Hi, new project for you: a reception robot for hotel lobbies, clinics and bank branches. It's a child-sized figure in dungarees that rides a small two-wheeled scooter base, hands on the handlebar. It comes up to visitors, talks to them and lets them tap through a touch screen on its chest. Those places can't staff the desk all day, and their visitors walk past a plain kiosk. We expect to sell 2,000 a year.

It works indoors on dry, level floors. It should drive at 0.3 m/s or more, get over 3 mm carpet strips in both directions, and never go down a stair. The head should turn at least 40 degrees each way. Pressing the screen with 5 N mustn't make the robot rock. I want four hours of mixed use per charge. It should charge at a dock by itself, or from our stock 19 V adapter with the 5.5 x 2.1 plug. It also has to switch the room's lights and air conditioning by infrared and 433 MHz radio, and report the air quality.

Keep it within 450 mm long, 400 mm wide and 1.2 m tall, with the middle of the screen between 750 and 950 mm above the floor, so that children and seated visitors can use it. Stay under 8 kg: one person lifts it into a car, and will grab it by the handlebar. It must take the 7 inch touch panel that our software runs on (165 x 100 x 5.5 mm), and wear ordinary child's dungarees, size 100. Aim for a factory cost of about 600 euros, with tooling spread over three years. Processes and suppliers are up to you.

The designer's answer:

## What the lobby asks of it

I design for 6.8 kg, which is 67 N. The load cases are:

- **Starting and stopping:** at 1.5 m/s², 6.8 x 1.5 = 10 N at the tyres, plus about 2 N of rolling drag.
- **Pressing the screen:** 5 N at 855 mm is 4.3 N m backward.
- **A sideways push at the shoulder, 925 mm up:** this is the hard case for a tall, light figure on a narrow base.
- **Lifting by the handlebar:** 67 N through the post.

## Keeping a tall figure upright on two wheels

| Choice | Alternative | Why it loses |
|---|---|---|
| Four castors carry the robot, two sprung wheels drive it | Balancing on two wheels | Uses power at rest, and falls when the battery is empty |
| | Castors in front only, wheels beside the feet | Against 5 N on the screen, the centre of mass must lie 5 x 855 / 67 = 64 mm ahead of the axle, but the figure stands over it |
| Both wheel arms on one shaft | Each wheel sprung by itself | A push of (67 x 88 + 17 x 55 - 17 x 231) / 925 = 3 N makes it lean |
| Blown one-piece limbs | Limbs moulded in halves | Seams, screws and twice the pieces |
| Laser-cut steel | Stamped steel | Dies don't pay at 4,000 arms a year |
| Head driven through offset gears | Servo on the neck's axis | Blocks the way of the head's leads |

With the arms tied together, the wheels can only rise and fall as a pair. One tyre can then carry both springs' load at 143 mm from the middle, and leaning starts at (34 x 143 + 33 x 88) / 925 = 8 N. The 12 mm shaft twists by only about 0.3 mm at the wheel under that load.

## Grip from sprung wheels

Each arm is 3 mm steel and carries motor, gears and axle. A spring under its nose gives 2.4 N/mm x 18 mm = 43 N. With the drive's own weight, each tyre presses on the floor with about 17 N. The wheels can rise 3.6 mm and fall 5.6 mm.

The pivot lies 29.5 mm above the floor and 105 mm ahead of the axle, so pulling changes the tyre load by only 29.5 / 105 = 0.28 of the pull. In reverse, at a friction of 0.5, the tyres still pull 0.5 x 34 / (1 + 0.5 x 0.28) = 15 N.

A 38 mm castor roller needs 0.64 of its load to climb 3 mm. If the castors share their 33 N evenly, a pair needs about 11 N. The front pair carries more: I estimate that it needs 12 N in reverse, and 15 N of the 20 N available forward.

## Wheel drive and head drive

| Axis | Needs | Has |
|---|---|---|
| Wheels, both | 12 N | 0.35 N m x 2.04 x 0.95 / 0.085 m = 8.0 N each, 16 N rated |
| Speed | 0.3 m/s | 100 rpm / 2.04 on a 170 mm tyre = 0.44 m/s at the motor's rated 12 V, and 0.44 x 9/12 = 0.33 m/s unloaded as the pack runs empty; the controller caps it at 0.36 |
| Neck | about 0.02 N m to reach 60 degrees/s in 0.1 s, plus friction and the leads | 0.13 x 44/28 x 0.95 = 0.19 N m rated |

A 23-tooth steel pinion drives 47 teeth moulded on the acetal wheel. With 20 on 50 the speed would fall to 0.27 m/s at 9 V. At the motor's 1.1 N m stall the tooth force is 77 N, or about 21 MPa at the root. The wheel turns on two 608 bearings on its own steel axle, so the gearbox carries no weight.

The neck turns in two 25 x 37 x 7 bearings. Its hollow sleeve lets the leads through, and a lug stops it at 48 degrees. The servo drives it to 45.

## A figure that is its own frame

The legs stand on the deck and carry the torso. The arms run from the shoulders to the handlebar, and a 25 x 1 stainless post ties the bar to the deck. This closed frame needs no hidden mast. When someone lifts by the bar, two moulded pins hold the post: 67 N / 31 mm² = 2.2 MPa.

Under the deck, a steel plate below each foot spreads the clamp load of four M5 screws.

## Pieces at 2,000 a year

| Pieces | Material | Process and what it asks |
|---|---|---|
| Tray, deck, collar, hatch, torso, head, face, eye cups, shoulders, handlebar, grips, neck, neck bracket, gear covers, air sensor's cover | ABS | Injection moulded; mostly 2.5 mm walls, draft, screws along the pull; the neck's bearing seats and its ABS journal are cut afterwards |
| Arms, legs | HDPE | Blow moulded, 2 mm walls, holes drilled afterwards |
| Wheels, neck gear, neck pinion | Acetal | Injection moulded; wheel seats and neck journal machined |
| Tyres | TPE | Moulded over the wheel, keyed into notches |
| Base windows, crown, eyes, emblem | PC | Injection moulded, tinted |
| Drive arms, brackets, foot plates, screen frame | Galvanised steel DX51D | Laser-cut; brackets bent and reamed, arms broached |
| Axles, pivot shaft, drive pinions | 11SMnPb30 | Turned; shaft flats milled in one set-up, pinions hobbed |
| Drive springs | Spring steel | Coiled |
| Post | Stainless steel 304 | Sawn, drilled, polished |
| Charging contacts | Phosphor bronze | Laser-cut, bent, nickel-plated |
| Foam pad, screen gasket | Foam | Die-cut |
| Four circuit boards | FR4 | Etched and assembled |

The cost aim decides three things here. The limbs are blown, flat steel is cut without dies, and one drive arm, foot plate, grip and side window each serve both sides.

## Seeing edges, people and appliances

Four drop sensors look out at a slant. The front pair sees the floor 79 mm ahead of the castors as they trail. Stopping takes 0.36² / (2 x 1.5) = 0.043 m, which leaves 36 mm for delay.

Six ultrasonic rangers look ahead, to the front corners and behind. Thirteen infrared emitters sit under the crown, the highest place, and a 433 MHz module sits in the back. The air sensor has its own pocket, open only to the room, so that the electronics don't warm it.

Motors, servo, castors, bearings, screen, computer, battery, speakers, sensors, stop button and dungarees are bought.

## Power and leads

The pack holds 11.1 V x 5.2 Ah = 58 Wh. Four hours allow 14 W on average, and computer and screen take 6 W of that.

Battery voltage and a serial pair rise through the left leg. The handlebar's leads run down the post. The head's leads pass the neck with slack for its turn. The plugs of a motor, the handlebar, the battery and the switch have different numbers of ways. The jack's lead has two cores like the battery's, so its plug must still be made to differ.

## Building and opening it

1. Fit castors, sensors, both drives and the base board in the tray.
2. Load the torso's front half from behind, add handlebar, arms, neck and legs, and screw the back on.
3. Close the head, pull the dungarees up the legs and button the braces.
4. Screw the feet and post to the deck, plug in the harness and close the base with ten screws.
5. Put the battery in through its hatch.

A battery change takes four screws. Changing the trousers means opening the base and taking the feet and the post off the deck. That stays open: I have to ask how often they will be washed, and if often, their side seams must open from hem to waist.

## Check against the brief

| Target | Verdict |
|---|---|
| 450 x 400 x 1,200 mm | Met: about 391 over the rocker switch, 352 over the grips, 1,070 high; nearly 450 x 400 once the base has grown |
| Screen centre 750 to 950 mm | Met: 855 |
| Given touch panel | Met: its guides leave about 0.4 mm at each edge |
| Under 8 kg | To be tested: designed for 6.8; the pieces add up nearer 7.2 without leads, and the larger base adds about 0.3 (2 x 0.05 m² of 2.5 mm ABS) |
| 0.3 m/s | Met at 11.1 V: 0.36, where the controller caps it. To be measured at 9 V, as the pack runs empty: 0.44 x (9/12 - 0.04) = 0.31 with 2 N of drag; if it's under 0.3, driving must end at a higher voltage |
| Head 40 degrees each way | Met: 45 |
| 3 mm strips | To be tested: about 12 N needed at 6.8 kg and more at 7.2, 15 N available in reverse; the larger base needs stiffer springs for this |
| Stops at stairs | To be tested: 43 mm of 79 ahead, and of 91 in reverse |
| No rocking at 5 N on the screen | To be tested: I estimate that it leans from about 7 N; stiffer springs lower this, so the larger base needs its own sum |
| Lifting by the handlebar | To be tested; the pins, bar and arms must first be worked out for the jerk, and for the weight that hangs behind the bar |
| Four hours; dock and adapter | Missed for the dock: the robot has its contacts, but the dock's plates, its supply and the signal to steer by still have to be designed, and aren't in the model. Four hours, and the adapter at the jack: to be tested |
| Infrared, radio, air quality | To be tested in rooms |
| Dungarees, size 100 | To be tried on |
| 600 euros | Not costed; blown limbs, die-free steel and shared pieces serve it, but I still need prices for the pieces, and for the moulds spread over 6,000 robots |

The main weakness is a shove. About 67 x 143 / 925 = 10 N sideways at the shoulder overturns it, and I estimate 11 to 14 N backward at the screen, depending on which way the rear castors point. Softer springs would help against leaning backward, but cost traction. Before release the base must grow nearly to the brief's 450 x 400 mm, with wheels and castors moved outward: that takes 67 x 180 / 925 = 13 N sideways and about 15 N backward, but adds weight and loads the front castors more on carpet strips. At 7.5 kg I estimate that they need 16 N in reverse, above the 15 N available, so the springs must be stiffer too. A child can still push harder than 13 N, so I have to ask for a wider or heavier robot, and push tests must show by how much.

The rocker switch at the tail cuts the drives, but is too low to reach on a moving robot. So a red stop button, glued in between the handlebar's halves, stands on top of the bar, 710 mm up, and cuts both motors until it is turned back. It is pressed downward, because a press from the front or the side could tip the robot over. Its middle is 148 mm ahead of the figure's axis, and the front castors touch the floor at 150 mm or more.

Standing up to a shove stays missed. The larger base still has to be laid out, with new places for wheels, castors and sensors and a new spring rate; the model has the smaller base with its wheels and castors further in, and the softer springs. In rooms above about 32 °C I expect charging to pause; against that, the pack needs a lower charging current or vents in its well.

design.py (build123d, millimetres) builds the pieces and their assembly, and ends with product, the parts list, where each made piece names the folder of its shop programs. Its other words: bodies: what moves as one, the first standing still; joins: how the copies of a body hold; joints: a tree, each at 0 in the pose drawn; stops: copies that meet at the end of a range; couples: gears, screws, belts and cables; rolls: how it runs on the floor; springs: their two ends; cables: drawn only; order: each copy with the way it comes from, and how far; show: about six seconds of the product at work; along: threaded on before the wire is fixed; yearly: how many are made in a year; spec: the ratings, loads, sizes and flows of such a product; drives: what moves each axis. Part 1 of 4:

FILE: design.py
"""R2 reception robot, 107 cm: a figure with a touch screen that rides a two-wheel base."""

import math
from functools import cache

from build123d import *


# Mouldings
WALL = 2.5
DRAFT = 1.5
RIB_DRAFT, PIN_DRAFT = 0.6, 0.52
RIB = 1.4
SCREW, BIG_SCREW, SMALL_SCREW = 2.9, 3.5, 2.2  # thread-forming screws
PILOT = {SCREW: 2.3, BIG_SCREW: 2.8, SMALL_SCREW: 1.7}
WELL_WALL = 1.8
WELL_FLOOR = 2.5
NEST = 1.5  # a boss stands this deep in the tip of its screw well, which locates the shells
BLOWN_WALL = 2
LEAD_IN = 1  # where the figure and its post enter the deck
GLUE_GAP = 0.1
TOOTH_PLAY = 0.12  # modules
PRESS, SEAT_STOCK, SEAT_LEAD = 0.08, 0.6, 0.5  # bearing seats are moulded with stock on the diameter, and cut to a press with a lead-in

# Base, about the floor under the figure
BASE_WIDTH = 325
BASE_NOSE, BASE_TAIL = -224, 162  # 386 long
BASE_BOW, BOW_RADIUS = 14, 700
NOSE_CORNER, TAIL_CORNER = 68, 45
TRAY_Z, WINDOW_Z, RIM_Z, DECK_Z = 36, 58.5, 71, 82
DECK_EDGE, DECK_DRAFT, TRAY_EDGE = 9, 3, 4
WINDOW_SEAM = 116
WINDOW_FLANGE = (2.8, 4.2, 2)  # from and to behind the wall's face, and its lap
BELLY = (-130, 130, -108, 72)
BELLY_Z = 24
KEEL, KEEL_Z = (-133, 133, -129, -97), 14  # a trough across the belly's front takes the drives' pivot shaft
AXLE_Y = -8
ARCH_X, ARCH_WIDTH, ARCH_RADIUS, ARCH_Z, ARCH_CROWN = 136.5, 49, 111, 72, 21.5
ARCH_BLEND, SPINE_BLEND = 4, 2.5
SPINE = [(21, -106, 8), (17, 146, 12), (-17, 146, 12), (-21, -106, 8)]
SPINE_NOSE, SPINE_TAIL = 13, 7  # heights over the deck

# Post and collar
POST_Y = -148
POST_D, POST_WALL = 25, 1
POST_FOOT, POST_TOP = 57, 655
COLLAR_STEP, COLLAR_HEIGHT = 27, 52
COLLAR_FLARE, COLLAR_EDGE = 1.8, 1.5  # its skirt is hollowed by so much, and the edge of its step is rounded
COLLAR_FOOT = [(0, -45, 70), (60, -17, 9), (24, 39, 10), (-24, 39, 10), (-60, -17, 9)]
COLLAR_WAIST = [(0, -28, 36), (35, -9, 8), (18, 27, 10), (-18, 27, 10), (-35, -9, 8)]
COLLAR_NECK = [(0, -25.5, 32), (31, -8, 8), (16, 24.5, 10), (-16, 24.5, 10), (-31, -8, 8)]
COLLAR_TOP_D = 31

# Handlebar, about the middle of its grips: x right, y up, z forward
BAR_Z = 673
BAR_END, BAR_STEM, BAR_DEPTH, BAR_FULL = 113, -78, 24, 0.8
BAR_RIM = [(11, -90, 5), (32, -41, 38), (88, -19.5, 200), (135, -13, 10), (135, 16.5, 10)]
BAR_CROWN = [(3, -48, 2), (10, -22, 10), (42, -11, 40), (62, -7, 3), (62, 6, 3)]
SHELF_RIM, SHELF_CROWN = (-108, 108, 8, 20, 4), (-98, 98, 11.5, 16.5, 1.5)
SHELF_FRONT, SHELF_BACK = 13, 40
GRIP_D, GRIP_IN, GRIP_OUT = 24, 84, 176
GRIP_DRAFT, GRIP_PLAY, GRIP_PRESS = 0.54, 0.25, 0.06  # the fist's holes follow its taper with this play, and the bar's seats with this squeeze
GRIP_CAP_D, GRIP_CAP = 40, 7
GRIP_RIBS, GRIP_RIB_R = 6, 14.5  # under the cap, they bear on the fist
GRIP_KEY_D, GRIP_KEY_R = 3, 15.5  # a pin under the cap stands in the fist, so that the arm can't swing on the grip

# Torso, about a point on the figure's axis: x right, y up, z forward
TORSO_Z = 800
CHEST_HALF = 97
CHEST_RIM = [(38, -90, 10), (CHEST_HALF, -50, 8), (CHEST_HALF, 125, 13), (48, 131, 200)]
CHEST_CROWN = [(22, -76, 8), (46, -58, 8), (46, 102, 10), (22, 104, 100)]
CHEST_DEPTH, CHEST_FULL = 62, 2.5
BACK_CROWN = [(26, -45, 8), (70, -18, 8), (70, 98, 10), (36, 101, 100)]
BACK_DEPTH, BACK_FULL = 56, 1.2
HIP_RIM, HIP_CROWN = (-101, 101, -146, -53, 16), (-62, 62, -128, -72, 8)
HIP_DEPTH, HIP_FULL = 48, 1.2
CHEST_CREASE = ((52, -60), (95, -31))  # the chest falls away below this line
CHEST_BEVEL = 48
BROW_Y, BROW_Z, BROW_SLOPE = 117, 57, 52
SCREEN_Y, SCREEN_W, SCREEN_H, GLASS_Z = 55, 156, 85, 54
BEZEL_RISE, BEZEL_SIDE, BEZEL_TOP, BEZEL_FOOT = 10, 3, 10, 2
EMBLEM_Y, EMBLEM_D, EMBLEM_Z = -58, 62, 68
EMBLEM_DISH = (76, 1.3)  # diameter and depth of the hollow round the lens
BUCKLE_RIM = [(53, -104, 36), (53, -5, 52)]
BUCKLE_CROWN = [(40, -97, 30), (40, -18, 39)]
BUCKLE_ROOT = 30

# Head, about its centre: x right, y up, z forward
HEAD_Z, HEAD_R = 985, 80
HEAD_FOOT = -52.5  # 1.5 over the shoulders
FACE_SEAT, FACE_WALL, FACE_BACK = 78.2, 2, 28  # radius of the seat under the face; its corners end blunt at FACE_BACK
FACE = [(0, -62, 62), (57.5, -25, 10), (57.5, 46, 10), (36, 70, 3)]
NOSE_RIM = [(17, -21, 11), (8, 25, 5)]
NOSE_CROWN = [(3, -9, 2), (2.5, -4, 2)]
NOSE_ROOT, NOSE_TIP = 71, 85
EYE_X, EYE_Y, EYE_W, EYE_H, EYE_RIM = 29, 25.5, 29, 39, 2
CROWN_R, CROWN_TOP, CROWN_DOME = 48, 85, 65
CROWN_PEAKS = [(14, 44), (29, 43), (39, 25)]  # the two points of the hairline, seen from above
POD_RIM, POD_CROWN, POD_FOOT, POD_TOP = (-16, 16, -45, -2, 8), (-2, 2, -37, -12, 1.5), 62, 83  # the camera's hood on the crown

# Shoulder and arm, about the shoulder's pivot; both lean forward
SHOULDER_X, SHOULDER_Y, ARM_LEAN = 133, 90, 30
CAP_RIM = [(28.5, -90, 5), (28.5, 35.5, 46), (-35.7, 35.5, 16), (-35.7, -90, 5)]
CAP_CROWN = [(-2, -70, 3), (-2, 4, 12), (-20, 4, 5), (-20, -70, 3)]
CAP_DEPTH, CAP_FULL, CAP_HEM, CAP_HEM_SLOPE = 31, 0.85, -37, 11
ARM_NECK_R = 15
ARM_NECK = [((0, -3), 0), ((-7, -11), 4), ((-15, -18), 0)]  # rings: from z to z, and how far they stand out
# rows of z, x0, x1, y0, y1, power
UPPER_ARM = [(-31, -24.5, 24, -25, 26, 2.15), (-53, -25.5, 25.5, -22.5, 30.5, 2.3), (-75, -26.5, 26.5, -18, 35, 2.5), (-97, -25.5, 27, -14, 37, 2.5)]
ELBOW = [(-101, -26, 27.5, -16, 39, 2.5), (-112, -25.5, 28, -15, 39.5, 2.5), (-123, -24.5, 28.5, -14.5, 39.5, 2.5)]
FOREARM = [(-126, -24, 28.5, -15.5, 39, 2.5), (-151, -21, 28.5, -15.5, 33.5, 2.5), (-181, -18, 27, -21, 25, 2.5), (-211, -15.5, 25, -26.5, 13.5, 2.4)]
ELBOW_PLATES = [(-102, -28, 29.5, -6, 29, 4), (-124, -27.5, 31, -6, 30, 4), (-146, -24, 31, -7, 26.5, 4)]  # they stand out at both sides
CUFF = [(-215, -16.5, 26, -29.5, 13.5, 2.4), (-230, -15, 24.5, -31, 8, 2.4)]
PALM = [(-238, -17, 30, -38, 7, 2.7), (-250, -19, 33.5, -44.5, 7.5, 3), (-262, -16, 31, -41, 2, 3)]
FIST_X0, FIST_X1, FIST_R, FINGER_DIP = BAR_END + 0.5 - SHOULDER_X, GRIP_OUT - GRIP_CAP - SHOULDER_X, 23.5, 1.4  # shut in between the bar's end and the grip's cap
FIST_BORES = (GRIP_D - 1, GRIP_D)  # in its inner and its outer wall
ARM_KEY_Z, ARM_KEY_D = -9, 3  # a pin in the shoulder keeps the arm from turning

# Leg, about the middle of its sole
FOOT_X, HIP_X, SOLE_Z, LEG_HEIGHT = 71, 55, DECK_Z, 572
FOOT_WIDTH, FOOT_EDGE = 75, 8
FOOT_RIM = [(56, 0, 5), (50, 34, 10), (-30, 32, 12), (-67, 11, 5), (-67, 0, 4)]  # y, z, radius
FOOT_SIDE = [(49, 5, 3), (45, 28, 6), (-28, 26, 8), (-60, 8.5, 1.5), (-60, 5, 1.5)]
# rows of z, half width, y0, y1, power
ANKLE = [(26, 36.5, -37, 48, 3.4), (36, 30, -30, 38.5, 3.4)]
SHIN = [(48, 29, -29, 37, 3.4), (118, 32.5, -32, 42, 3.1), (188, 36, -35, 46, 2.9), (258, 33.5, -34, 37, 2.9)]
KNEE = [(263, 35.5, -37, 39, 3), (291, 37.5, -42, 40, 3), (319, 38.5, -40, 41, 3)]
THIGH = [(324, 36.5, -37, 38.5, 2.8), (401, 39.5, -41, 42, 2.7), (478, 42, -43, 44, 2.6), (555, 41, -41, 42, 2.4)]
CALF_PLATES = [(140, 33, -14, 30, 4), (175, 37.5, -22, 32, 4), (215, 37.5, -10, 28, 4)]  # they stand out at both sides
KNEE_CAP = [(272, 21, -42, 20, 4), (291, 22, -45.5, 20, 4), (310, 21, -44.5, 20, 4)]
LEG_NECK_R = 24
LEG_NECK = [((LEG_HEIGHT, 576.2), 0), ((581, 586), 4.5), ((591, 612), 0)]
SOLE_NUTS = [(x, y) for x in (-14, 14) for y in (-33, 39)]  # rivet nuts, set from outside
RIVET_NUT = dict(thread=5, hole=7, head=10, thick=1, length=13, threaded=5.5, neck=5.6)  # blind rivet nut M5, flat head
NUT_SEAT = 10.4  # their heads lie in recesses of the deck, which locate the feet
SOLE_WAY, SOLE_OPENING = (0, 3, 20), 22  # the harness and its plug pass the deck here (x, y, diameter), and the sole by its opening

# Dungarees, about the floor under the figure
CLOTH, SEAM = 1, 1.2
TROUSER = [(108, 23, 108.5, -50, 51, 2.9), (140, 21, 110, -53, 52, 2.9), (168, 20, 112.5, -51, 53, 2.9), (198, 19, 117, -49, 53, 2.7), (235, 17, 122, -51, 55, 2.6), (280, 15, 120, -49, 53, 2.6),
           (325, 13, 120, -52, 51, 2.6), (370, 10, 121, -55, 50, 2.6), (415, 8, 119, -52, 51, 2.6), (460, 5, 120, -54, 53, 2.6), (505, 1, 121, -53, 55, 2.6),
           (550, -7, 121, -56, 57, 2.7), (595, -24, 119, -55, 58, 2.8), (640, -50, 119, -57, 59, 3.1), (685, -76, 116, -56, 60, 3.6), (730, -92, 108, -55, 59, 4.4), (775, -97, 103.5, -54, 58.6, 5)]
HEM_HEIGHT, WAISTBAND = 18, 13
KNEE_PATCHES = [[(5, 334, 1), (67, 300, 85), (130, 334, 1), (130, 362, 1), (67, 335, 85), (5, 362, 1)],
                [(5, 365, 1), (67, 338, 85), (130, 365, 1), (130, 419, 1), (5, 419, 1)]]
KNEE_DARTS = [[(0, 390, 0.5), (42, 379, 0.5), (0, 395, 0.5)], [(135, 395, 0.5), (88, 378, 0.5), (135, 390, 0.5)]]
WAIST_FRONT = [(0, 686, 85), (58, 710, 20), (91, 740, 30), (100, 768, 5), (100, 800, 1)]
BRACE_TAB, TAB_RISE = [(73, 694, 1), (87, 694, 1), (101, 738, 1), (91, 743, 1), (77, 718, 20)], 3  # each brace's end is buttoned on the waistband
BUTTON_X, BUTTON_Z, BUTTON_D = 88, 721, 14
BRACE_X0, BRACE_X1, BRACE_NARROW = 98, 116, 105
BRACE_FRONT, BRACE_BACK = [(-30, 760), (-40, 800), (-50, 840)], [(35, 860), (35, 810), (35, 760)]  # y, z below the shoulder

# Wheel drive at +x, about the middle of the axle line
WHEEL_R, RIM_R, RIM_X0, RIM_X1 = 85, 78.5, 134, 152
WEB_X, GEAR_X, GEAR_FACE = 143, 128, 8
SPOKES = 8
TYRE_KEYS, TYRE_KEY = 12, 8  # notches in the rim's bead, and their width
DRIVE_MODULE, WHEEL_TEETH, PINION_TEETH = 1.25, 47, 23  # 0.33 m/s even at 9 V
DRIVE_CENTRES = DRIVE_MODULE * (WHEEL_TEETH + PINION_TEETH) / 2
PINION_X, PINION_BORE, PINION_LEAD, PINION_HUB, PINION_HUB_END = 127.4, 6.02, 0.3, 14, 142.2
SET_SCREW, SET_SCREW_X = 4, 138.5
MOTOR_DROP = 23
MOTOR_Y = -math.sqrt(DRIVE_CENTRES ** 2 - MOTOR_DROP ** 2)
MOTOR_X, MOTOR_D, MOTOR_OFFSET, MOTOR_RING = 120.5, 37, 7, 31  # 37 mm gear motor: M3 on a circle of 31
SHAFT_D, SHAFT_FLAT, SHAFT_END, FLAT_DEPTH = 6, 9, 21, 0.5  # its flat begins and its shaft ends this far from its face
COVER_RADII, COVER_WALL, COVER_END = (34.8, 17), 1.4, 142.3  # inside, round the gear and the pinion
COVER_EAR, COVER_BOSS = 38.4, 9
SHEET, BEND_R, ARM_SHEET = 2, 2, 3
ARM_FACE = MOTOR_X + ARM_SHEET
AXLE_D, AXLE_SPIGOT, AXLE_COLLAR = 8, 7, 11.5
HUB_X0, HUB_X1, HUB_D = 126, 152, 26.5
WHEEL_BEARING = (8, 22, 7)  # 608
WHEEL_SLOT = (131, 155.5, 82)

# Both drives trail on sprung arms that one shaft ties together, about the same middle
# The wheels rise and fall as one, so their whole track holds the robot upright. Each spring presses its wheel on the floor with 17 N;
# the low pivot lets pulling and braking change that by only 0.28 of the tyre's pull.
PIVOT_Y, PIVOT_Z, PIVOT_LOBE = -105, -55.5, 10.5
BUMP, DROOP = 2, -3  # degrees: the wheels rise 3.6 and fall 5.6
PIVOT_D, PIVOT_FLATS, PIVOT_FIT = 12, 8, (0.04, 0.03)  # the shaft's ends stand in broached slots; what comes off its diameter and its flats
PIVOT_TONGUE, PIVOT_CHAMFER, PIVOT_PLAY = 2.8, 0.4, 0.5  # length of the flats; play between each arm and its bush
PIVOT_SCREW, PIVOT_THREAD, PIVOT_DRILL = (5, 0.8), 13, 16
PIVOT_WASHER = (5.3, 15, 1)  # ISO 7093 M5
BRACKET_FOOT, BRACKET_HALF, BRACKET_CORNER = 46, 11, 4
BRACKET_NUTS, BRACKET_PINS, BRACKET_PIN_HOLE = (-14, -32), (-23, -41), 4.2  # from its cheek; two pins of the tray locate it
BUSH = dict(bore=12, outside=14, length=9, flange=20, thick=1)  # flanged plain bush, in a reamed 14 H7
SPRING_Y = -134
SPRING = dict(wire=1.2, outer=12, active_coils=7, free_length=43.5, fitted_length=25.5)  # 43 N as it sits
TONGUE = (8.6, 6, 10)  # width and length of the arm's tongue in the spring, and the depth of the beam over it
WELL_X, WELL_Y, WELL_TOP = 110.7, (-128.5, 99.5), 78  # the wall that shuts each wheel off from the electrics, about the floor under the figure
GEARBOX_ROOM, BEAM_ROOM, BEAM_NOTCH_Z = 3.5, 2, 58  # beside the gearbox and the arm's beam, where they pass that wall
WELL_DRAINS = (-70, -15, 40)

# Inside the base, but for the front castors and the three rangers in front
CASTORS = [(88, -168, 0), (-88, -168, 0), (88, 122, 90), (-88, 122, 90)]  # x, y, and the way that each trails
CASTOR_D, CASTOR_WIDTH, CASTOR_HEIGHT, CASTOR_TRAIL, CASTOR_STEM = 38, 14, 50, 18, 6
CASTOR_POCKET, CASTOR_ROOF = 62, 3.2
BASE_SCREWS = [(44, -176), (135, -138), (56, -86), (62, 58), (125, 113)]
BASE_JOINT = 64
BATTERY = (68, 112, 20)
BATTERY_Y, BATTERY_ROOF = -17, 48.5
HATCH_SCREWS = [(x, BATTERY_Y + y) for x in (44, -44) for y in (-30, 30)]
PLUG_BAY = (-27, -9, 30, 58)  # room for the battery's plug, under the hatch
DRIVE_RIB_X, DRIVE_RIB_Y, DRIVE_RIB_Z = 28, (-67, 22), 45
BOARD_BOSSES = [(28, -67), (28, 33)]
BASE_BOARD, BASE_BOARD_Z, PCB = (90, 150), 58, 1.6
RANGER_Z, RANGER_PITCH, RANGER_SLEEVE = 48.5, 28, 13
RANGER_CAN, SLEEVE_LIP = 10, 0.5  # a sleeve's lip covers only the rim of its can
RANGER_BOARD, RANGER_STAY, RANGER_PLAY = (9.5, 11.1), 9, 0.2  # its board's depth behind the sleeves' faces; a rib stands behind it at each side
CORNER_RANGER, REAR_RANGER_X = 52, 41
RANGER_HORN, CORNER_HORN = (-1, 0.5), (0, 3)  # each opening widens at 45 degrees, from and to this height over the sleeve's face
SWITCH_X, JACK_X = 8, -10.5
# The drop sensors stand in the wheels' tracks and look out at a slant: 79 ahead of the front castors, and 91 behind the rear ones as they reverse.
DROP_SENSORS, DROP_Z, DROP_BEAM = [(141, -151, 0), (141, 118, 180)], 52, 55
DROP_EYE, DROP_SLOT = (12, 6), (12, 14, 30)  # the eye's place ahead of and under its screw; width, start and end of its opening in the floor
RECEIVERS, RECEIVER_Z = [(64, -207, 0), (149, -139, 90), (149, 110, 90), (125.5, 147.5, 165)], 59
DROP_BOARD, RECEIVER_BOARD = (5, -15, 5), (6, -8, 5)  # half width, front and back, from the screw
DROP_FENCE, RECEIVER_CRADLE, FENCE_PLAY = (-9, 2), -6, 0.15  # each board lies between two fences, which keep it from turning on its screw
WINDOW_STAYS = [(30, -223, 0), (104, -216, 8), (162.5, -100, 90), (162.5, 80, 90), (112, 162, 180)]
CONTACT_X, CONTACT_Y = 16, -188
CONTACT = dict(width=12, thick=0.3, foot=16, leaf=34, hook=3, angle=30, radius=2, hook_radius=0.8, hole=3.2, free=3)
CONTACT_SLOT = (-1.2, 4.5)  # from and to behind the leaf's riser
FOOT_PLATE = (64, 96)
COLLAR_SCREWS = [(33, -13), (-33, -13), (0, 27)]
SOCKET_FOOT, CROSS_BOLT_Z, SOCKET_PAD = 54.5, 65, 17
DECK_RIBS = [(-107, 107, -100, -100), (-107, 107, 80, 80), (34, 34, -135, 132), (-34, -34, -135, 132), (-100, 100, -192, -192)]
DECK_RIB_Z = 74
FOAM, FOAM_CORNER = (40, 80, 6.4), 4  # polyurethane, 12 kPa when squeezed to 4.5

# Inside the handlebar, but for the ranger and the two small eyes
BAR_SCREWS, BAR_JOINT = [(23, -33), (70, 1)], 6
BAR_EYE, BAR_DIMPLE_Z = (60, -17), 19.5  # each eye lies in a dimple that begins here
GRIP_PIN_X, POST_PIN_Y, PIN_D = 98, -46, 5
GRIP_SEATS, POST_SEATS = (88, 108), (-72, -23)
STOP_X, STOP_HOLE, STOP_DEPTH = 40, 16, 27  # the stop button stands on the shelf, and the bar's halves close round it

# Inside the torso, but for the openings over the screen
TORSO_SCREWS, TORSO_JOINT = [(78, 113), (-78, 113), (82, -14), (-82, -14), (84, -100), (-84, -100), (0, -128)], 28
DISPLAY = (165, 100, 5.5)  # 7 inch panel with its touch glass
FRAME_Z, FRAME_SHEET = 44, 1.2
FRAME_SCREWS = [(56, 110), (56, -4)]
FRAME = [(44, 4.5, 3), (44, -11, 3), (63, -11, 3), (63, 4.5, 3), (82, 4.5, 3), (82, 105.5, 3), (63, 105.5, 3), (63, 117, 3), (44, 117, 3), (44, 105.5, 3)]
GASKET, GASKET_WEB, GASKET_CORNER = (164, 99), 6.5, 3  # a frame of the same foam as the battery's pad presses the panel's rim on the bezel with 39 N
FRAME_SLOT = (-22, 22, 85, 93, 3)
MAIN_BOARD, MAIN_BOARD_Y, MAIN_HOLES, STANDOFF = (110, 70), 39, (100, 60), 8
PRESENCE_Y, PRESENCE_D, MIC_X, MIC_D, LIGHT_Y, DIODE_D = 113, 10, 15, 6, 124, 3
PRESENCE_FUNNEL_Z = 60  # from here the sensor's opening widens
BODY_BOARD_D, BODY_BOARD_Z, BODY_BOARD_RING = 84, 52, 74
SPEAKER_Y, SPEAKER_Z, TWEETER_X = 52, -45.5, 50
WOOFER = dict(size=52, pitch=42, cone=46, basket=18, magnet=40, depth=32)
TWEETER = dict(size=40, pitch=33, cone=35, basket=8, magnet=30, depth=18)
RADIO, RADIO_PITCH = (-50, 86, -46), 38
# The air sensor hangs on a louvred cover, in a pocket that is open to the room only and lies under all that is warm
AIR_POCKET, AIR_DEPTH, AIR_FLOOR = (-42, 42, -19, 19, 4), 26, 1.5
AIR_COVER, AIR_LEDGE, AIR_COVER_PLAY, AIR_COVER_SCREW_X = 2, 1.2, 0.25, 35.5  # the cover's thickness, and the rebate that it lies in
AIR_SENSOR, AIR_PITCH, AIR_BOSS, AIR_GAP = (44, 30, 17), 54, 7.5, 1.5  # its ears and its face stand this far off the louvres
GROMMET, GROMMET_AT = dict(hole=12, bore=8, outside=15, flange=2, skin=0.8), (-18, 7)  # blind grommet 12 x 8, pierced by the sensor's lead
VENT, VENT_PITCH, LOUVRE = 2.6, 5, 18
VENTS = [(58, -9, 18, 3), (50, 88, 26, 4)]  # x, y, length, slots: the computer's air comes in low and leaves high
SPIGOT_D, SPIGOT_FLANGE, SPIGOT_X = 30, 38, -40.2
CAP_SCREWS, CAP_JOINT, CAP_RIB_Y = [(-19, 19), (9, 10)], 10, -15.3
TAB_SCREW_X, TAB_END, TAB_HALF = 86.5, 4, 4.5  # a tab on each shoulder is screwed to the torso's front
HIP_RIB_Y, HIP_KEY_D, HIP_SCREW_Y, HIP_ACCESS = -124, 4, -113, 8  # each leg lies on a pin of the torso's front, and is screwed to it
PAD = (14, 16, 0.3)  # touch pads
BELLY_PAD, BACK_PAD, SHOULDER_PAD = (30, -114), (58, 16), (-11, -5)

# Neck, about its axis under the bracket
NECK_Z = 897
NECK_BEARING = (25, 37, 7)  # 6805
NECK_BEARINGS = (0, 10)
NECK_PLAY = 0.3
NECK_MODULE, NECK_TEETH, SERVO_TEETH = 1, 44, 28  # the stop is met at 75 of the servo's 90 degrees
TIMING_MARK = (1.2, 0.4, 1.4)  # diameter, depth, and distance inside the roots of the teeth
SERVO_X = NECK_MODULE * (NECK_TEETH + SERVO_TEETH) / 2
SERVO_HOLES = [(SERVO_X + x, y) for x in (-5, 5) for y in (-34.85, 14.65)]  # standard servo, 49.5 x 10
SERVO_END, SERVO_LEAD_Z, SERVO_NOTCH = 10.1, 22.7, 5  # its lead leaves this end of its case, and passes the bracket in a notch
NECK_GEAR_Z, NECK_GEAR_FACE = -19.5, 7
SLEEVE_D, SLEEVE_BORE, SLEEVE_TOP, SLEEVE_SCREW_X = 21.6, 18, 23, 7.6
NECK_D, NECK_FLANGE, NECK_FLANGE_Z = 29, (46, 40), 38.5
NECK_RANGE, NECK_STOP = 45, 48  # driven; and turned by hand, until a lug on the gear meets the bracket's skirt
STOP_LUG, STOP_SKIRT = (21.5, 3.6), 8  # reach and width; height

# Inside the head, but for the camera and its two lamps
HEAD_SCREWS, HEAD_JOINT = [(62, 12), (52, -32)], 28
EYE_SCREWS, EYE_PLATE_Z, EYE_BOARD = [(0, 39), (0, 12)], 48, (76, 38)
EYE_DOME, EYE_PROUD, EYE_WALL = 45, 3, 2.2
CROWN_FOOT, CROWN_FLANGE = 55, 51.5
CROWN_BOARD_D, CROWN_BOARD_Y, CROWN_SCREWS = 76, 59.6, (70, 180, 290)
CROWN_SCREW_R = 30
CAMERA_Y, CAMERA_Z, LENS_D, FLASH_X, FLASH_D = 71, 42, 8, 9.5, 4
HEAD_PADS = [(0, 100), (0, -100), (-20, 180), (20, 180)]  # tilt and bearing
CAMERA_BOARD_Z, CAMERA_WAY = 24, 10

# Sockets, on their boards
BASE_PLUGS = {"nose ranger": (0, -69), "handlebar": (-1, -60), "contacts": (-17, -60), "battery": (-18, 75), "jack": (0, 75), "switch": (16, 75), "figure": (45, 22), "motor": (45, -44)}
SENSOR_PLUGS = {"corner ranger": (13, -69), "front drop": (25, -69), "front receiver": (36, -69), "side receiver": (39, -58),
                "rear drop": (39, 48), "flank receiver": (39, 38), "rear ranger": (29, 41), "rear receiver": (6, 46)}  # one each side, as for the motors
BODY_PLUGS = {"main board": (0, 33), "base": (0, -34.5), "servo": (35.5, 9), "head": (-34.5, 10), "speakers": (-35.5, -8)}
PAD_PLUGS = {"left arm": (36, -1), "right arm": (26.5, -1), "front": (33, -12), "back": (14, 4)}  # on the body board: one for each group that is built by itself
EYE_PLUGS = {"body": (-19, 0), "pads": (0, 0), "crown": (20, 0), "camera": (18, 11), "main board": (18, -11)}
CROWN_PLUG, PLUG_DEPTH = (14, -12), 12
LEAD_Z = 71  # the base's leads run at this height, under the deck's ribs


# ---------------------------------------------------------------- shapes that many pieces share

def tan(angle):
    return math.tan(math.radians(angle))


def both(*points):
    """Each point and its mirror image across x = 0."""
    return [(side * x, *rest) for x, *rest in points for side in (1, -1)]


def symmetric(*half):
    """A whole outline from its right half, given from the bottom up."""
    return [*half, *((-x, *rest) for x, *rest in reversed(half) if x)]


def oblong(x0, x1, y0, y1, radius):
    return [(x1, y0, radius), (x1, y1, radius), (x0, y1, radius), (x0, y0, radius)]


def corner_arcs(corners, inset=0, z=0):
    """Start, corner, end and weight of each arc of an anticlockwise outline of (x, y, radius), moved inward by inset."""
    points, arcs = [Vector(x, y, z) for x, y, _ in corners], []
    for k, (point, (_, _, radius)) in enumerate(zip(points, corners)):
        come, go = (point - points[k - 1]).normalized(), (points[(k + 1) % len(points)] - point).normalized()
        turn = math.atan2(come.cross(go).Z, come.dot(go))
        corner = point + Vector(0, 0, 1).cross(come + go).normalized() * (inset / math.cos(turn / 2))
        reach = max(radius - inset * math.copysign(1, turn), 0.5) * abs(math.tan(turn / 2))
        arcs.append((corner - come * reach, corner, corner + go * reach, math.cos(turn / 2)))
    return arcs


def outline(corners, inset=0, z=0):
    """The outline as lines and arcs at height z."""
    arcs, edges = corner_arcs(corners, inset, z), []
    for (start, corner, end, weight), following in zip(arcs, arcs[1:] + arcs[:1]):
        edges += [Edge.make_three_point_arc(start, (start + corner * (2 * weight) + end) / (2 + 2 * weight), end), Edge.make_line(end, following[0])]
    return Wire(edges)


def pad(corners, z0, z1, inset=0, draft=DRAFT, edge=0):
    """The outline drawn from z0 to z1, narrowing by the draft, with its far edge rounded."""
    solid = Solid.make_loft([outline(corners, inset, z0), outline(corners, inset + abs(z1 - z0) * tan(draft), z1)], ruled=True)
    return solid.fillet(edge, solid.faces().sort_by(Axis.Z)[-1 if z1 > z0 else 0].edges()) if edge > 0 else solid


def cushion(rim, crown, z0, z1, full, inset=0, draft=DRAFT):
    """A conic blend from the rim at z0 to a flat crown at z1. full: 0.7 is a quarter ellipse, 3 nearly square."""
    z1 -= math.copysign(inset, z1 - z0)
    rows = [corner_arcs(rim, inset, z0), corner_arcs(rim, inset + abs(z1 - z0) * tan(draft), z1), corner_arcs(crown, inset / 4, z1)]
    faces = [Face(outline(rim, inset, z0)), Face(outline(crown, inset / 4, z1))]
    for k in range(len(rim)):
        weights = [[w, w * row[k][3], w] for row, w in zip(rows, (1, full, 1))]
        faces.append(Face.make_bezier_surface([list(row[k][:3]) for row in rows], weights))
        faces.append(Face.make_bezier_surface([[row[k - 1][2], row[k][0]] for row in rows], [[w, w] for w in (1, full, 1)]))
    return Solid(Shell(faces)).fix()


def section(z, x0, x1, y0, y1, power):
    """A limb's section at z. power: 2 is an ellipse, 3 full, 5 nearly square."""
    points = []
    for k in range(16):
        c, s = math.cos(k * math.pi / 8), math.sin(k * math.pi / 8)
        size = (abs(c) ** power + abs(s) ** power) ** (-1 / power)
        points.append(Vector((x0 + x1 + (x1 - x0) * c * size) / 2, (y0 + y1 + (y1 - y0) * s * size) / 2, z))
    return Wire([Edge.make_spline(points, periodic=True, parameters=list(range(17)))])


def moved_in(rows, inset):
    """The rows of the room inside a limb, whose wall is the inset thick, square to the skin."""
    ways, inner = (-1, 1, -1, 1), []
    leans = [[math.atan(way * (b[i] - a[i]) / (b[0] - a[0])) for i, way in enumerate(ways, 1)] for a, b in zip(rows, rows[1:])]
    for k, row in enumerate(rows):
        pairs = list(zip(leans[max(k - 1, 0)], leans[min(k, len(leans) - 1)]))
        rise = sum(inset * (math.sin(a) + math.sin(b)) / (1 + math.cos(a - b)) for a, b in pairs) / 4 if 0 < k < len(leans) else 0
        steps = [sum((inset - rise * math.sin(a)) / math.cos(a) for a in pair) / 2 for pair in pairs]
        inner.append((row[0] + rise, *(row[i] - way * step for (i, way), step in zip(enumerate(ways, 1), steps)), row[5]))
    return inner


def limb(parts, inset=0):
    """Lofts along z through rows (z, x0, x1, y0, y1, power). Each part flows, and a short ramp leads on to the next."""
    wires, lofts, k = [section(*row) for row in moved_in([row for part in parts for row in part], inset)], [], 0
    for part in parts:
        lofts.append(Solid.make_loft(wires[k:k + len(part)]))
        k += len(part)
        if k < len(wires):
            lofts.append(Solid.make_loft(wires[k - 1:k + 1], ruled=True))
    skins = [face for loft in lofts for face in loft.faces() if face.geom_type != GeomType.PLANE]
    return Solid(Shell([Face(wires[0]), *skins, Face(wires[-1])])).fix()


def plates(rows, inset=0, ramp=5):
    """A loft that stands out of a limb here and there; at both ends it dives in under the skin."""
    def sunk(row, other):
        z, x0, x1, y0, y1, power = row
        return [(z + math.copysign(step, z - other[0]), x0 + ramp, x1 - ramp, y0 + ramp, y1 - ramp, power) for step in (ramp, ramp + 1)]
    return limb([sunk(rows[0], rows[1])[::-1], rows, sunk(rows[-1], rows[-2])], inset)


def bottle_neck(rings, radius, x=0):
    """The rows of a blown neck with its bead."""
    return [[(z, x - radius - bead, x + radius + bead, -radius - bead, radius + bead, 2) for z in span] for span, bead in rings]


def peg(x, y, z0, z1, d, draft=0):
    """A round from z0, where it is d across, to z1; it widens by the draft."""
    plane, length = Plane((x, y, z0), (1, 0, 0), (0, 0, z1 - z0)), abs(z1 - z0)
    return Solid.make_cone(d / 2, d / 2 + length * tan(draft), length, plane) if draft else Solid.make_cylinder(d / 2, length, plane)


def rod(start, end, d):
    way = Vector(end) - Vector(start)
    return Solid.make_cylinder(d / 2, way.length, Plane(start, z_dir=way))


def block(x0, x1, y0, y1, z0, z1):
    return Solid.make_box(abs(x1 - x0), abs(y1 - y0), abs(z1 - z0), Plane((min(x0, x1), min(y0, y1), min(z0, z1))))


def rib(x0, x1, y0, y1, tip, root, draft=RIB_DRAFT):
    """A wall that has these sizes at its tip and thickens toward its root."""
    ring = lambda z, g: Wire.make_polygon([(min(x0, x1) - g, min(y0, y1) - g, z), (max(x0, x1) + g, min(y0, y1) - g, z), (max(x0, x1) + g, max(y0, y1) + g, z), (min(x0, x1) - g, max(y0, y1) + g, z)])
    return Solid.make_loft([ring(tip, 0), ring(root, abs(root - tip) * tan(draft))], ruled=True)


def turned(points, axis=Axis.Z):
    """A profile of (radius, place along the axis) turned about X, Y or Z."""
    side = Vector(0, 0, -1) if axis != Axis.Z else Vector(1, 0, 0)
    return Solid.revolve(Face(Wire.make_polygon([axis.position + side * r + axis.direction * h for r, h in points])), 360, axis)


def one(shapes):
    """The shapes as one solid."""
    first, *others = shapes
    return (first.fuse(*others) if others else first).solid()


def handed(shape, side):
    """As drawn for the robot's left, at +x; mirrored for its right."""
    return shape if side > 0 else shape.mirror(Plane.YZ)


def within(form, shapes):
    """The parts of these ribs and bosses that lie inside a shell's form."""
    return [solid for shape in shapes for solid in (shape & form).solids()]


def pilot(x, y, mouth, end, screw=SCREW):
    """The cored hole for a thread-forming screw."""
    return peg(x, y, mouth, end, PILOT[screw] + 0.08, -PIN_DRAFT)


def boss(x, y, tip, root, screw=SCREW):
    return peg(x, y, tip, root, 2.1 * screw, RIB_DRAFT) - pilot(x, y, tip, root, screw)


def key_pin(x, y, skin, root, hole):
    """It stands 4 deep in a hole in a blown neck, and has a lead-in."""
    return one([peg(x, y, skin - 3.5, root, hole - 0.2, PIN_DRAFT), peg(x, y, skin - 3.5, skin - 4, hole - 0.2, -45)])


def pillar(x, y, tip, root, screw=SCREW, inset=0):
    """The outside of a screw well. Its tip takes a boss of the other shell."""
    way = math.copysign(1, root - tip)
    if inset:
        return peg(x, y, tip + way * inset, root, 2.3 * screw + WELL_WALL, RIB_DRAFT)
    return peg(x, y, tip - way * NEST, root, 2.3 * screw + 2 * WELL_WALL, RIB_DRAFT) - peg(x, y, tip, tip - way * 2 * NEST, 2.1 * screw + 0.3, 3)


def well(x, y, tip, root, screw=SCREW):
    """The hollow of a screw well, with its clearance hole."""
    return one([peg(x, y, tip + math.copysign(WELL_FLOOR, root - tip), root, 2.3 * screw, RIB_DRAFT), peg(x, y, tip, root, screw + 0.4)])


def seat(shoulder, mouth, d, blank=False):
    """The room that a bearing of this outside diameter takes; blank: as moulded, before it is bored."""
    r, lead = (d - PRESS) / 2, mouth + math.copysign(SEAT_LEAD, shoulder - mouth)
    if blank:
        return one([peg(0, 0, shoulder, mouth, d - SEAT_STOCK, 1), peg(0, 0, mouth, mouth + 1.5 * (lead - mouth), 2 * (r + SEAT_LEAD), -45)])
    return turned([(0, shoulder), (r, shoulder), (r, lead), (r + SEAT_LEAD, mouth), (0, mouth)])


def journal(shoulder, end, d, blank=False):
    """What stands in a bearing of this bore; blank: as moulded, before it is turned."""
    r = (d + PRESS) / 2
    if blank:
        return peg(0, 0, shoulder, end, d + SEAT_STOCK, -1)
    return turned([(0, shoulder), (r, shoulder), (r, end + math.copysign(SEAT_LEAD, shoulder - end)), (r - SEAT_LEAD, end), (0, end)])


def beyond(point, normal, size=400):
    """All that lies on that side of a plane."""
    return Plane(point, z_dir=normal) * block(-size, size, -size, size, 0, size)


def ball(radius, centre=(0, 0, 0)):
    return Pos(centre) * Solid.make_sphere(radius, Plane.XZ)


def facing(y, z):
    """The place of a piece that is drawn from the front: its x right, its y up, its z forward."""
    return Location(Plane((0, y, z), (1, 0, 0), (0, -1, 0)))


def gear(module, teeth, z0, z1):
    """Involute spur teeth, 20 degrees, with backlash for moulded gears; a tooth points along x."""
    pitch = module * teeth / 2
    base, root, tip = pitch * math.cos(math.radians(20)), pitch - 1.25 * module, pitch + module
    involute = lambda r: math.tan(math.acos(base / r)) - math.acos(base / r)
    half = lambda r: (math.pi - 2 * TOOTH_PLAY) * module / (4 * pitch) + involute(pitch) - involute(max(r, base))
    at = lambda r, a: Vector(r * math.cos(a), r * math.sin(a), z0)
    edges, step, knee = [], 2 * math.pi / teeth, (root + tip) / 2
    for k in range(teeth):
        up, down = ([at(r, k * step + way * half(r)) for r in (root, knee, tip)] for way in (-1, 1))
        edges += [Edge.make_three_point_arc(*up), Edge.make_line(up[2], down[2]), Edge.make_three_point_arc(*down[::-1]), Edge.make_line(down[0], at(root, (k + 1) * step - half(root)))]
    return Solid.extrude(Face(Wire(edges)), (0, 0, z1 - z0))


def ring_of(radius, angles):
    return [(radius * math.cos(math.radians(a)), radius * math.sin(math.radians(a))) for a in angles]


# ---------------------------------------------------------------- outer forms; an inset gives the room inside

BASE_PLAN = symmetric((0, BASE_NOSE - 4.4, BOW_RADIUS), (BASE_WIDTH / 2, BASE_NOSE + BASE_BOW, NOSE_CORNER), (BASE_WIDTH / 2, BASE_TAIL, TAIL_CORNER))
TORSO_AT, HEAD_AT, BAR_AT = facing(0, TORSO_Z), facing(0, HEAD_Z), facing(POST_Y, BAR_Z)
ARM_AT = {side: Pos(side * SHOULDER_X, 0, TORSO_Z + SHOULDER_Y) * Rot(-ARM_LEAN, 0, 0) for side in (1, -1)}
CAP_AT = {side: ARM_AT[side] * Rot(90, 0, 0) for side in (1, -1)}
UPRIGHT = Rot(-90, 0, 0)  # turns z into the head's y
FLIP = Rot(180, 0, 0)  # a screw that is driven toward +z
SIDES = (1, -1)  # the robot's left, at +x, and its right
FIST = (ARM_AT[1].inverse() * Pos(SHOULDER_X, POST_Y, BAR_Z)).position  # the grip's axis, in the arm
FIST_KEY = (ARM_AT[1].inverse() * Pos(SHOULDER_X, POST_Y, BAR_Z + GRIP_KEY_R)).position


def arch(x, inset):
    drum = Pos(x, AXLE_Y, ARCH_Z) * Rot(180, 0, 0) * Solid.make_cylinder(ARCH_RADIUS - inset, 2 * ARCH_WIDTH, Plane((-ARCH_WIDTH, 0, 0), (0, 0, 1), (1, 0, 0)))
    drum = drum.cut(*(beyond((x + way * (ARCH_WIDTH / 2 - inset), 0, ARCH_Z), (way, 0, tan(1))) for way in (1, -1))).solid()
    return drum.fillet(ARCH_CROWN - inset, drum.edges().filter_by(GeomType.ELLIPSE)) - beyond((0, 0, ARCH_Z), (0, 0, -1))


@cache
def deck_form(inset=0):
    ridge = pad(SPINE, RIM_Z + 4, DECK_Z + 20, inset - 2, 12)
    (_, front, _), (_, back, _) = SPINE[:2]
    ridge -= beyond((0, front, DECK_Z + SPINE_NOSE - inset), (0, SPINE_NOSE - SPINE_TAIL, back - front))
    ridge = ridge.solid().fillet(5 - inset, ridge.faces().sort_by(Axis.Z)[-1].edges())
    deck = pad(BASE_PLAN, RIM_Z, DECK_Z - inset, inset, DECK_DRAFT, DECK_EDGE - inset)
    for rise, blend in ((ridge, SPINE_BLEND), (arch(ARCH_X, inset), ARCH_BLEND), (arch(-ARCH_X, inset), ARCH_BLEND)):
        joined = one([deck, rise])
        deck = joined.fillet(blend + inset, new_edges(deck, rise, combined=joined))
    return deck


@cache
def tray_form(inset=0):
    troughs = [pad(oblong(*plan, corner), TRAY_Z + 4, floor + inset, inset - 0.5, draft, 3.5 - inset) for plan, corner, floor, draft in ((BELLY, 12, BELLY_Z, 3), (KEEL, 6, KEEL_Z, 2))]
    return one([pad(BASE_PLAN, WINDOW_Z, TRAY_Z + inset, inset, DRAFT, TRAY_EDGE - inset), *troughs])


def collar_form(inset=0):
    round_top = [(x, y, COLLAR_TOP_D / 2 - 0.5) for x, y in ring_of(COLLAR_TOP_D / 2 / math.cos(math.pi / 5), range(-90, 270, 72))]
    halfway = [[(low + high) / 2 for low, high in zip(*pair)] for pair in zip(COLLAR_FOOT, COLLAR_WAIST)]
    skirt = Solid.make_loft([outline(COLLAR_FOOT, 1.35 * inset, 0), outline(halfway, COLLAR_FLARE + 1.2 * inset, COLLAR_STEP / 2 - inset * 0.3), outline(COLLAR_WAIST, inset, COLLAR_STEP - inset * 0.6)])
    if not inset:
        skirt = skirt.fillet(COLLAR_EDGE, skirt.faces().sort_by(Axis.Z)[-1].edges())
    neck = Solid.make_loft([outline(COLLAR_NECK, inset * 1.1, COLLAR_STEP - inset * 0.6), outline(round_top, inset * 0.9, COLLAR_HEIGHT - inset)], ruled=True)
    return one([skirt, neck])


def bar_ends(side):
    """What is cut from the handlebar's form to leave its three mouths."""
    lean = -side * tan(1)
    return [beyond((BAR_END, 0, 0), (1, 0, lean)), beyond((-BAR_END, 0, 0), (-1, 0, lean)), beyond((0, BAR_STEM, 0), (0, -1, lean))]


@cache
def bar_form(side, inset=0):
    """side: 1 the front half, -1 the back."""
    body = cushion(symmetric(*BAR_RIM), symmetric(*BAR_CROWN), 0, side * BAR_DEPTH, BAR_FULL, inset)
    return one([body, cushion(oblong(*SHELF_RIM), oblong(*SHELF_CROWN), 0, SHELF_FRONT if side > 0 else -SHELF_BACK, 3, inset, 1)])


def bezel(grow=0):
    """The sloped recess down to the screen's glass."""
    x, y0, y1 = SCREEN_W / 2, SCREEN_Y - SCREEN_H / 2, SCREEN_Y + SCREEN_H / 2
    low, high = oblong(-x, x, y0, y1 + grow * 0.4, 1), oblong(-x - BEZEL_SIDE, x + BEZEL_SIDE, y0 - BEZEL_FOOT, y1 + BEZEL_TOP + grow * 0.4, 2)
    return Solid.make_loft([outline(low, -grow, GLASS_Z), outline(high, -grow, GLASS_Z + BEZEL_RISE)], ruled=True)


@cache
def torso_form(side, inset=0):
    """side: 1 the front half, -1 the back."""
    hips = cushion(oblong(*HIP_RIM), oblong(*HIP_CROWN), 0, side * HIP_DEPTH, HIP_FULL, inset)
    if side < 0:
        return one([cushion(symmetric(*CHEST_RIM), symmetric(*BACK_CROWN), 0, -BACK_DEPTH, BACK_FULL, inset), hips])
    chest = cushion(symmetric(*CHEST_RIM), symmetric(*CHEST_CROWN), 0, CHEST_DEPTH, CHEST_FULL, inset)
    (x0, y0), (x1, y1) = CHEST_CREASE
    facets = [(Vector(way * x0, y0, CHEST_DEPTH), Vector(way * (y1 - y0), x0 - x1, 0).normalized() * tan(CHEST_BEVEL) + Vector(0, 0, 1)) for way in (1, -1)]
    facets.append((Vector(0, BROW_Y, BROW_Z), Vector(0, tan(BROW_SLOPE), 1)))
    for point, normal in facets:
        chest -= beyond(point - normal.normalized() * inset, normal)
    buckle = cushion(symmetric(*BUCKLE_RIM), symmetric(*BUCKLE_CROWN), BUCKLE_ROOT, EMBLEM_Z, 1.5, inset, 3)
    return one([chest - bezel(inset), hips, buckle])


def crown_plan(grow=0):
    """The crown seen from above, with the two points of its hairline, as a drafted prism."""
    size = lambda y: 1 + (grow - (y - CROWN_FOOT) * tan(1)) / CROWN_R
    peak = lambda way, y: Wire.make_polygon([(way * x * size(y), y, z * size(y)) for x, z in CROWN_PEAKS])
    round_part = turned([(0, CROWN_FOOT), (CROWN_R * size(CROWN_FOOT), CROWN_FOOT), (CROWN_R * size(100), 100), (0, 100)], Axis.Y)
    return one([round_part, *(Solid.make_loft([peak(way, CROWN_FOOT), peak(way, 100)], ruled=True) for way in (1, -1))])


def face_plan(grow=0):
    return pad(symmetric(*FACE), 10, HEAD_R + 10, -grow, 0)


def nose(inset=0):
    return cushion(symmetric(*NOSE_RIM), symmetric(*NOSE_CROWN), NOSE_ROOT, NOSE_TIP, 0.4, inset, 20)


def head_foot(side, inset=0):
    return beyond((0, HEAD_FOOT + inset, 0), (0, -1, side * tan(1)))


@cache
def head_form(side, inset=0):
    """side: 1 the front half, with the seat for the face; -1 the back."""
    shell = ball(HEAD_R - inset) - beyond((0, 0, 0), (0, 0, -side)) - head_foot(side, inset)
    if side > 0:
        shell -= face_plan(0.9 * inset) - ball(FACE_SEAT - inset * FACE_WALL / WALL)
    return shell


def eye_oval(side, inset, z0, z1, draft=0):
    oval = lambda z, g: Wire([Edge.make_ellipse(EYE_W / 2 - g, EYE_H / 2 - g, Plane((side * EYE_X, EYE_Y, z)))])
    return Solid.make_loft([oval(z0, inset), oval(z1, inset + abs(z1 - z0) * tan(draft))], ruled=True)


def crown_form(inset=0):
    pod = UPRIGHT * cushion(oblong(*POD_RIM), oblong(*POD_CROWN), POD_FOOT, POD_TOP, 1.2, inset)
    return one([ball(HEAD_R - inset), ball(CROWN_DOME - inset, (0, CROWN_TOP - CROWN_DOME, 0)), pod])


def cap_hem(side):
    return beyond((0, CAP_HEM, 0), (tan(CAP_HEM_SLOPE), -1, -side * tan(1)))


@cache
def cap_form(side, inset=0):
    return cushion(CAP_RIM, CAP_CROWN, 0, side * CAP_DEPTH, CAP_FULL, inset)

def fingers(inset):
    """Four fingers side by side, curled round the grip."""
    pitch, top = (FIST_X1 - FIST_X0) / 4, FIST_R - inset
    x0, x1 = FIST_X0 + inset, FIST_X1 - inset
    gaps = [(FIST_X0 + k * pitch, 0, top - FINGER_DIP) for k in (1, 2, 3)]
    tips = [(FIST_X0 + (k + 0.5) * pitch, 0, top) for k in range(4)]
    shoulder = FIST_R - 9
    edges = [Edge.make_line((x0, 0, 0), (x0, 0, shoulder)), Edge.make_spline([(x0, 0, shoulder), (tips[0][0] + 1, 0, top), gaps[0]], [(0, 0, 1), (1, 0, -0.6)]),
             Edge.make_three_point_arc(gaps[0], tips[1], gaps[1]), Edge.make_three_point_arc(gaps[1], tips[2], gaps[2]),
             Edge.make_spline([gaps[2], (tips[3][0] - 1, 0, top), (x1, 0, shoulder)], [(1, 0, 0.6), (0, 0, -1)]), Edge.make_line((x1, 0, shoulder), (x1, 0, 0)), Edge.make_line((x1, 0, 0), (x0, 0, 0))]
    return Pos(0, FIST.Y, FIST.Z) * Solid.revolve(Face(Wire(edges)), 360, Axis.X)


@cache
def arm_form(inset=0):
    return one([limb([*bottle_neck(ARM_NECK, ARM_NECK_R), UPPER_ARM, ELBOW, FOREARM, CUFF, PALM], inset), plates(ELBOW_PLATES, inset), fingers(inset)])


def leg_middle(z):
    """The legs close in from the feet to the hips."""
    return (HIP_X - FOOT_X) * z / LEG_HEIGHT


@cache
def leg_form(inset=0):
    rows = lambda part: [(z, leg_middle(z) - half, leg_middle(z) + half, y0, y1, power) for z, half, y0, y1, power in part]
    flat = FOOT_WIDTH / 2 - FOOT_EDGE
    foot = Plane.YZ * one([pad(FOOT_RIM, -flat, flat, inset, 0), *(cushion(FOOT_RIM, FOOT_SIDE, way * flat, way * FOOT_WIDTH / 2, 0.8, inset, 0) for way in (1, -1))])
    leg = limb([*map(rows, (ANKLE, SHIN, KNEE, THIGH)), *bottle_neck(LEG_NECK, LEG_NECK_R, leg_middle(LEG_HEIGHT))], inset)
    return one([foot, leg, plates(rows(CALF_PLATES), inset), plates(rows(KNEE_CAP), inset)])


# ---------------------------------------------------------------- base

def looking(x, y, bearing, z=RANGER_Z):
    """A place on the tray's wall whose z looks outward: bearing 0 is ahead, 90 toward +x."""
    return Pos(x, y, z) * Rot(0, 0, bearing) * Rot(90, 0, 0)


def pairs(places):
    """Places (x, y, bearing) and their mirror images."""
    return [(side * x, y, side * bearing) for x, y, bearing in places for side in (1, -1)]


CORNER = Vector(BASE_WIDTH / 2 - NOSE_CORNER, corner_arcs(BASE_PLAN)[1][2].Y) + Vector(0, 2.5 - NOSE_CORNER).rotate(Axis.Z, CORNER_RANGER)
TAIL_WALL = BASE_TAIL - (WINDOW_Z - RANGER_Z) * tan(DRAFT)
RANGER_PLACES = [(0, BASE_NOSE + 0.5, 0), *pairs([(CORNER.X, CORNER.Y, CORNER_RANGER), (REAR_RANGER_X, TAIL_WALL, 180)])]
RANGERS = [looking(*place) for place in RANGER_PLACES]
SWITCH_AT, JACK_AT = (looking(x, TAIL_WALL, 180) * Rot(DRAFT, 0, 0) for x in (SWITCH_X, JACK_X))
DROP_AT = [Pos(x, y, DROP_Z) * Rot(0, 0, bearing) for x, y, bearing in pairs(DROP_SENSORS)]
RECEIVER_AT = [Pos(x, y, RECEIVER_Z) * Rot(0, 0, bearing) for x, y, bearing in pairs(RECEIVERS)]
BRACKET_X, BRACKET_FLOOR, PIVOT = MOTOR_X - PIVOT_PLAY - BUSH["thick"], KEEL_Z + WALL, Vector(0, AXLE_Y + PIVOT_Y, WHEEL_R + PIVOT_Z)
BRACKET_AT = [Pos(side * BRACKET_X, PIVOT.Y, BRACKET_FLOOR) * Rot(0, 0, 90 - 90 * side) for side in SIDES]
BRACKET_HOLES = [(at * Pos(x, 0)).position for at in BRACKET_AT for x in BRACKET_NUTS]
ARM_X = MOTOR_X + ARM_SHEET / 2
SPRING_AT = [Pos(side * ARM_X, AXLE_Y + SPRING_Y, TRAY_Z + WALL) for side in SIDES]
FOOT_NUTS = both(*((FOOT_X + x, y) for x, y in SOLE_NUTS))
HARNESS_WAYS = both((FOOT_X + SOLE_WAY[0], SOLE_WAY[1]))
BATTERY_PLAN = oblong(-BATTERY[0] / 2 - 1.5, BATTERY[0] / 2 + 1.5, BATTERY_Y - BATTERY[1] / 2 - 1.5, BATTERY_Y + BATTERY[1] / 2 + 1.5, 3)
LEAD_NOTCH = (PLUG_BAY[0] + 3.5, PLUG_BAY[1] - 3.5, PLUG_BAY[3] - 6, PLUG_BAY[3] + 6, BATTERY_ROOF - 9)
CONTACT_BEND = CONTACT["radius"] + CONTACT["thick"] / 2
CONTACT_KNEE = Vector(CONTACT["foot"] / 2 + CONTACT_BEND * tan(CONTACT["angle"] / 2), -CONTACT["thick"] / 2)


def contact_heel():
    """The corner where the contact's leaf turns straight up."""
    angle = CONTACT["angle"]
    return CONTACT_KNEE + Vector(CONTACT["leaf"] + CONTACT_BEND * (tan(angle / 2) + tan(45 + angle / 2)), 0).rotate(Axis.Z, -angle)


def gearbox_at(angle):
    """The axis of a motor's gearbox, with its arm swung so far."""
    return PIVOT + Vector(0, MOTOR_Y - PIVOT_Y, -MOTOR_DROP - MOTOR_OFFSET - PIVOT_Z).rotate(Axis.X, angle)


def tray_root(x, y):
    return BELLY_Z if BELLY[0] < x < BELLY[1] and BELLY[2] < y < BELLY[3] else TRAY_Z


def tray_domes(inset=0):
    """The castors' pockets and the battery's well, open below. The inset grows them into the tray."""
    pockets = [peg(x, y, CASTOR_HEIGHT + inset * CASTOR_ROOF / WALL, TRAY_Z - 1 + inset, CASTOR_POCKET + 2 * inset, 3) for x, y, _ in CASTORS]
    return [*pockets, one([pad(plan, BELLY_Z - 1 + inset, BATTERY_ROOF + inset, -inset, 1) for plan in (BATTERY_PLAN, oblong(*PLUG_BAY, 3))])]


def tray_ports(reach=4, horn=RANGER_HORN):
    """The holes across the wall: one list for the nose, each front corner and the tail."""
    r, (throat, mouth) = RANGER_SLEEVE / 2, horn
    port = turned([(0, -8), (r, -8), (r, throat), (r + mouth - throat, mouth), (r + mouth - throat, reach), (0, reach)])
    cans = [[at * Pos(x, 0) * port for x in (-RANGER_PITCH / 2, RANGER_PITCH / 2)] for at in RANGERS]
    tail = [looking(SWITCH_X, TAIL_WALL, 180) * block(-9.6, 9.6, -6.5, 6.5, -8, reach), looking(JACK_X, TAIL_WALL, 180) * peg(0, 0, -8, reach, 8.2)]  # 19.2 x 13 rocker, M8 jack
    return [*cans[:3], cans[3] + cans[4] + tail]


def lead_notch():
    x0, x1, y0, y1, floor = LEAD_NOTCH
    return rib(x0, x1, y0, y1, floor, BATTERY_ROOF + 4, 3)


def well_notch(y, floor, half):
    """Across a wheel well's wall: round at its floor, and open upward."""
    top = WELL_TOP + 2
    lean = (top - floor) * tan(1)
    return Plane.YZ * pad([(y + half, floor, half - 1), (y + half + lean, top, 1), (y - half - lean, top, 1), (y - half, floor, half - 1)], WELL_X - 3, WELL_X + 3, 0, 0)


def wheel_well():
    """The walls round the drive at +x. The arm covers their notches; the floor of the gearbox's notch is its lower stop."""
    low, clear = gearbox_at(DROOP), WINDOW_Z - WINDOW_FLANGE[2] - 1
    walls = [rib(WELL_X - RIB / 2, WELL_X + RIB / 2, KEEL[3], WELL_Y[1] + RIB / 2, WELL_TOP, BELLY_Z), *(rib(WELL_X, BASE_WIDTH / 2, y - RIB / 2, y + RIB / 2, WELL_TOP, TRAY_Z) for y in WELL_Y)]
    room = one([tray_form(WALL / 2) - beyond((0, 0, clear), (0, 0, 1)), pad(BASE_PLAN, clear - 1, WELL_TOP + 1, WINDOW_FLANGE[1] + 0.6, 1)])
    beam_notch = rib(MOTOR_X - BEAM_ROOM, ARM_FACE + BEAM_ROOM, WELL_Y[0] - 3, WELL_Y[0] + 3, BEAM_NOTCH_Z, WELL_TOP + 1, 1)
    return [wall.cut(well_notch(low.Y, low.Z - MOTOR_D / 2, MOTOR_D / 2 + GEARBOX_ROOM), beam_notch) for wall in within(room, walls)]


def fences(half, y0, y1, root):
    """Beside a board that lies on z = 0 and is twice so wide; their tips lead it in."""
    inner, top = half + FENCE_PLAY, PCB + 1.2
    ring = lambda z, x0, x1, g: Wire.make_polygon([(x0, y0 - g, z), (x1, y0 - g, z), (x1, y1 + g, z), (x0, y1 + g, z)])
    tip = Solid.make_loft([ring(PCB, inner, inner + RIB, 0), ring(top, inner + 0.45, inner + RIB - 0.02, -0.02)], ruled=True)
    return [handed(one([rib(inner, inner + RIB, y0, y1, PCB, root), tip]), side) for side in SIDES]


def receiver_cradle(root):
    """A wall under the board's front, with a fence at each end; a web ties it to the boss."""
    half, y0, y1 = RECEIVER_BOARD[0], RECEIVER_CRADLE - RIB / 2, RECEIVER_CRADLE + RIB / 2
    return one([rib(-half - 1, half + 1, y0, y1, 0, root), rib(-RIB / 2, RIB / 2, RECEIVER_CRADLE, -2, 0, root), *fences(half, y0, y1, root)])
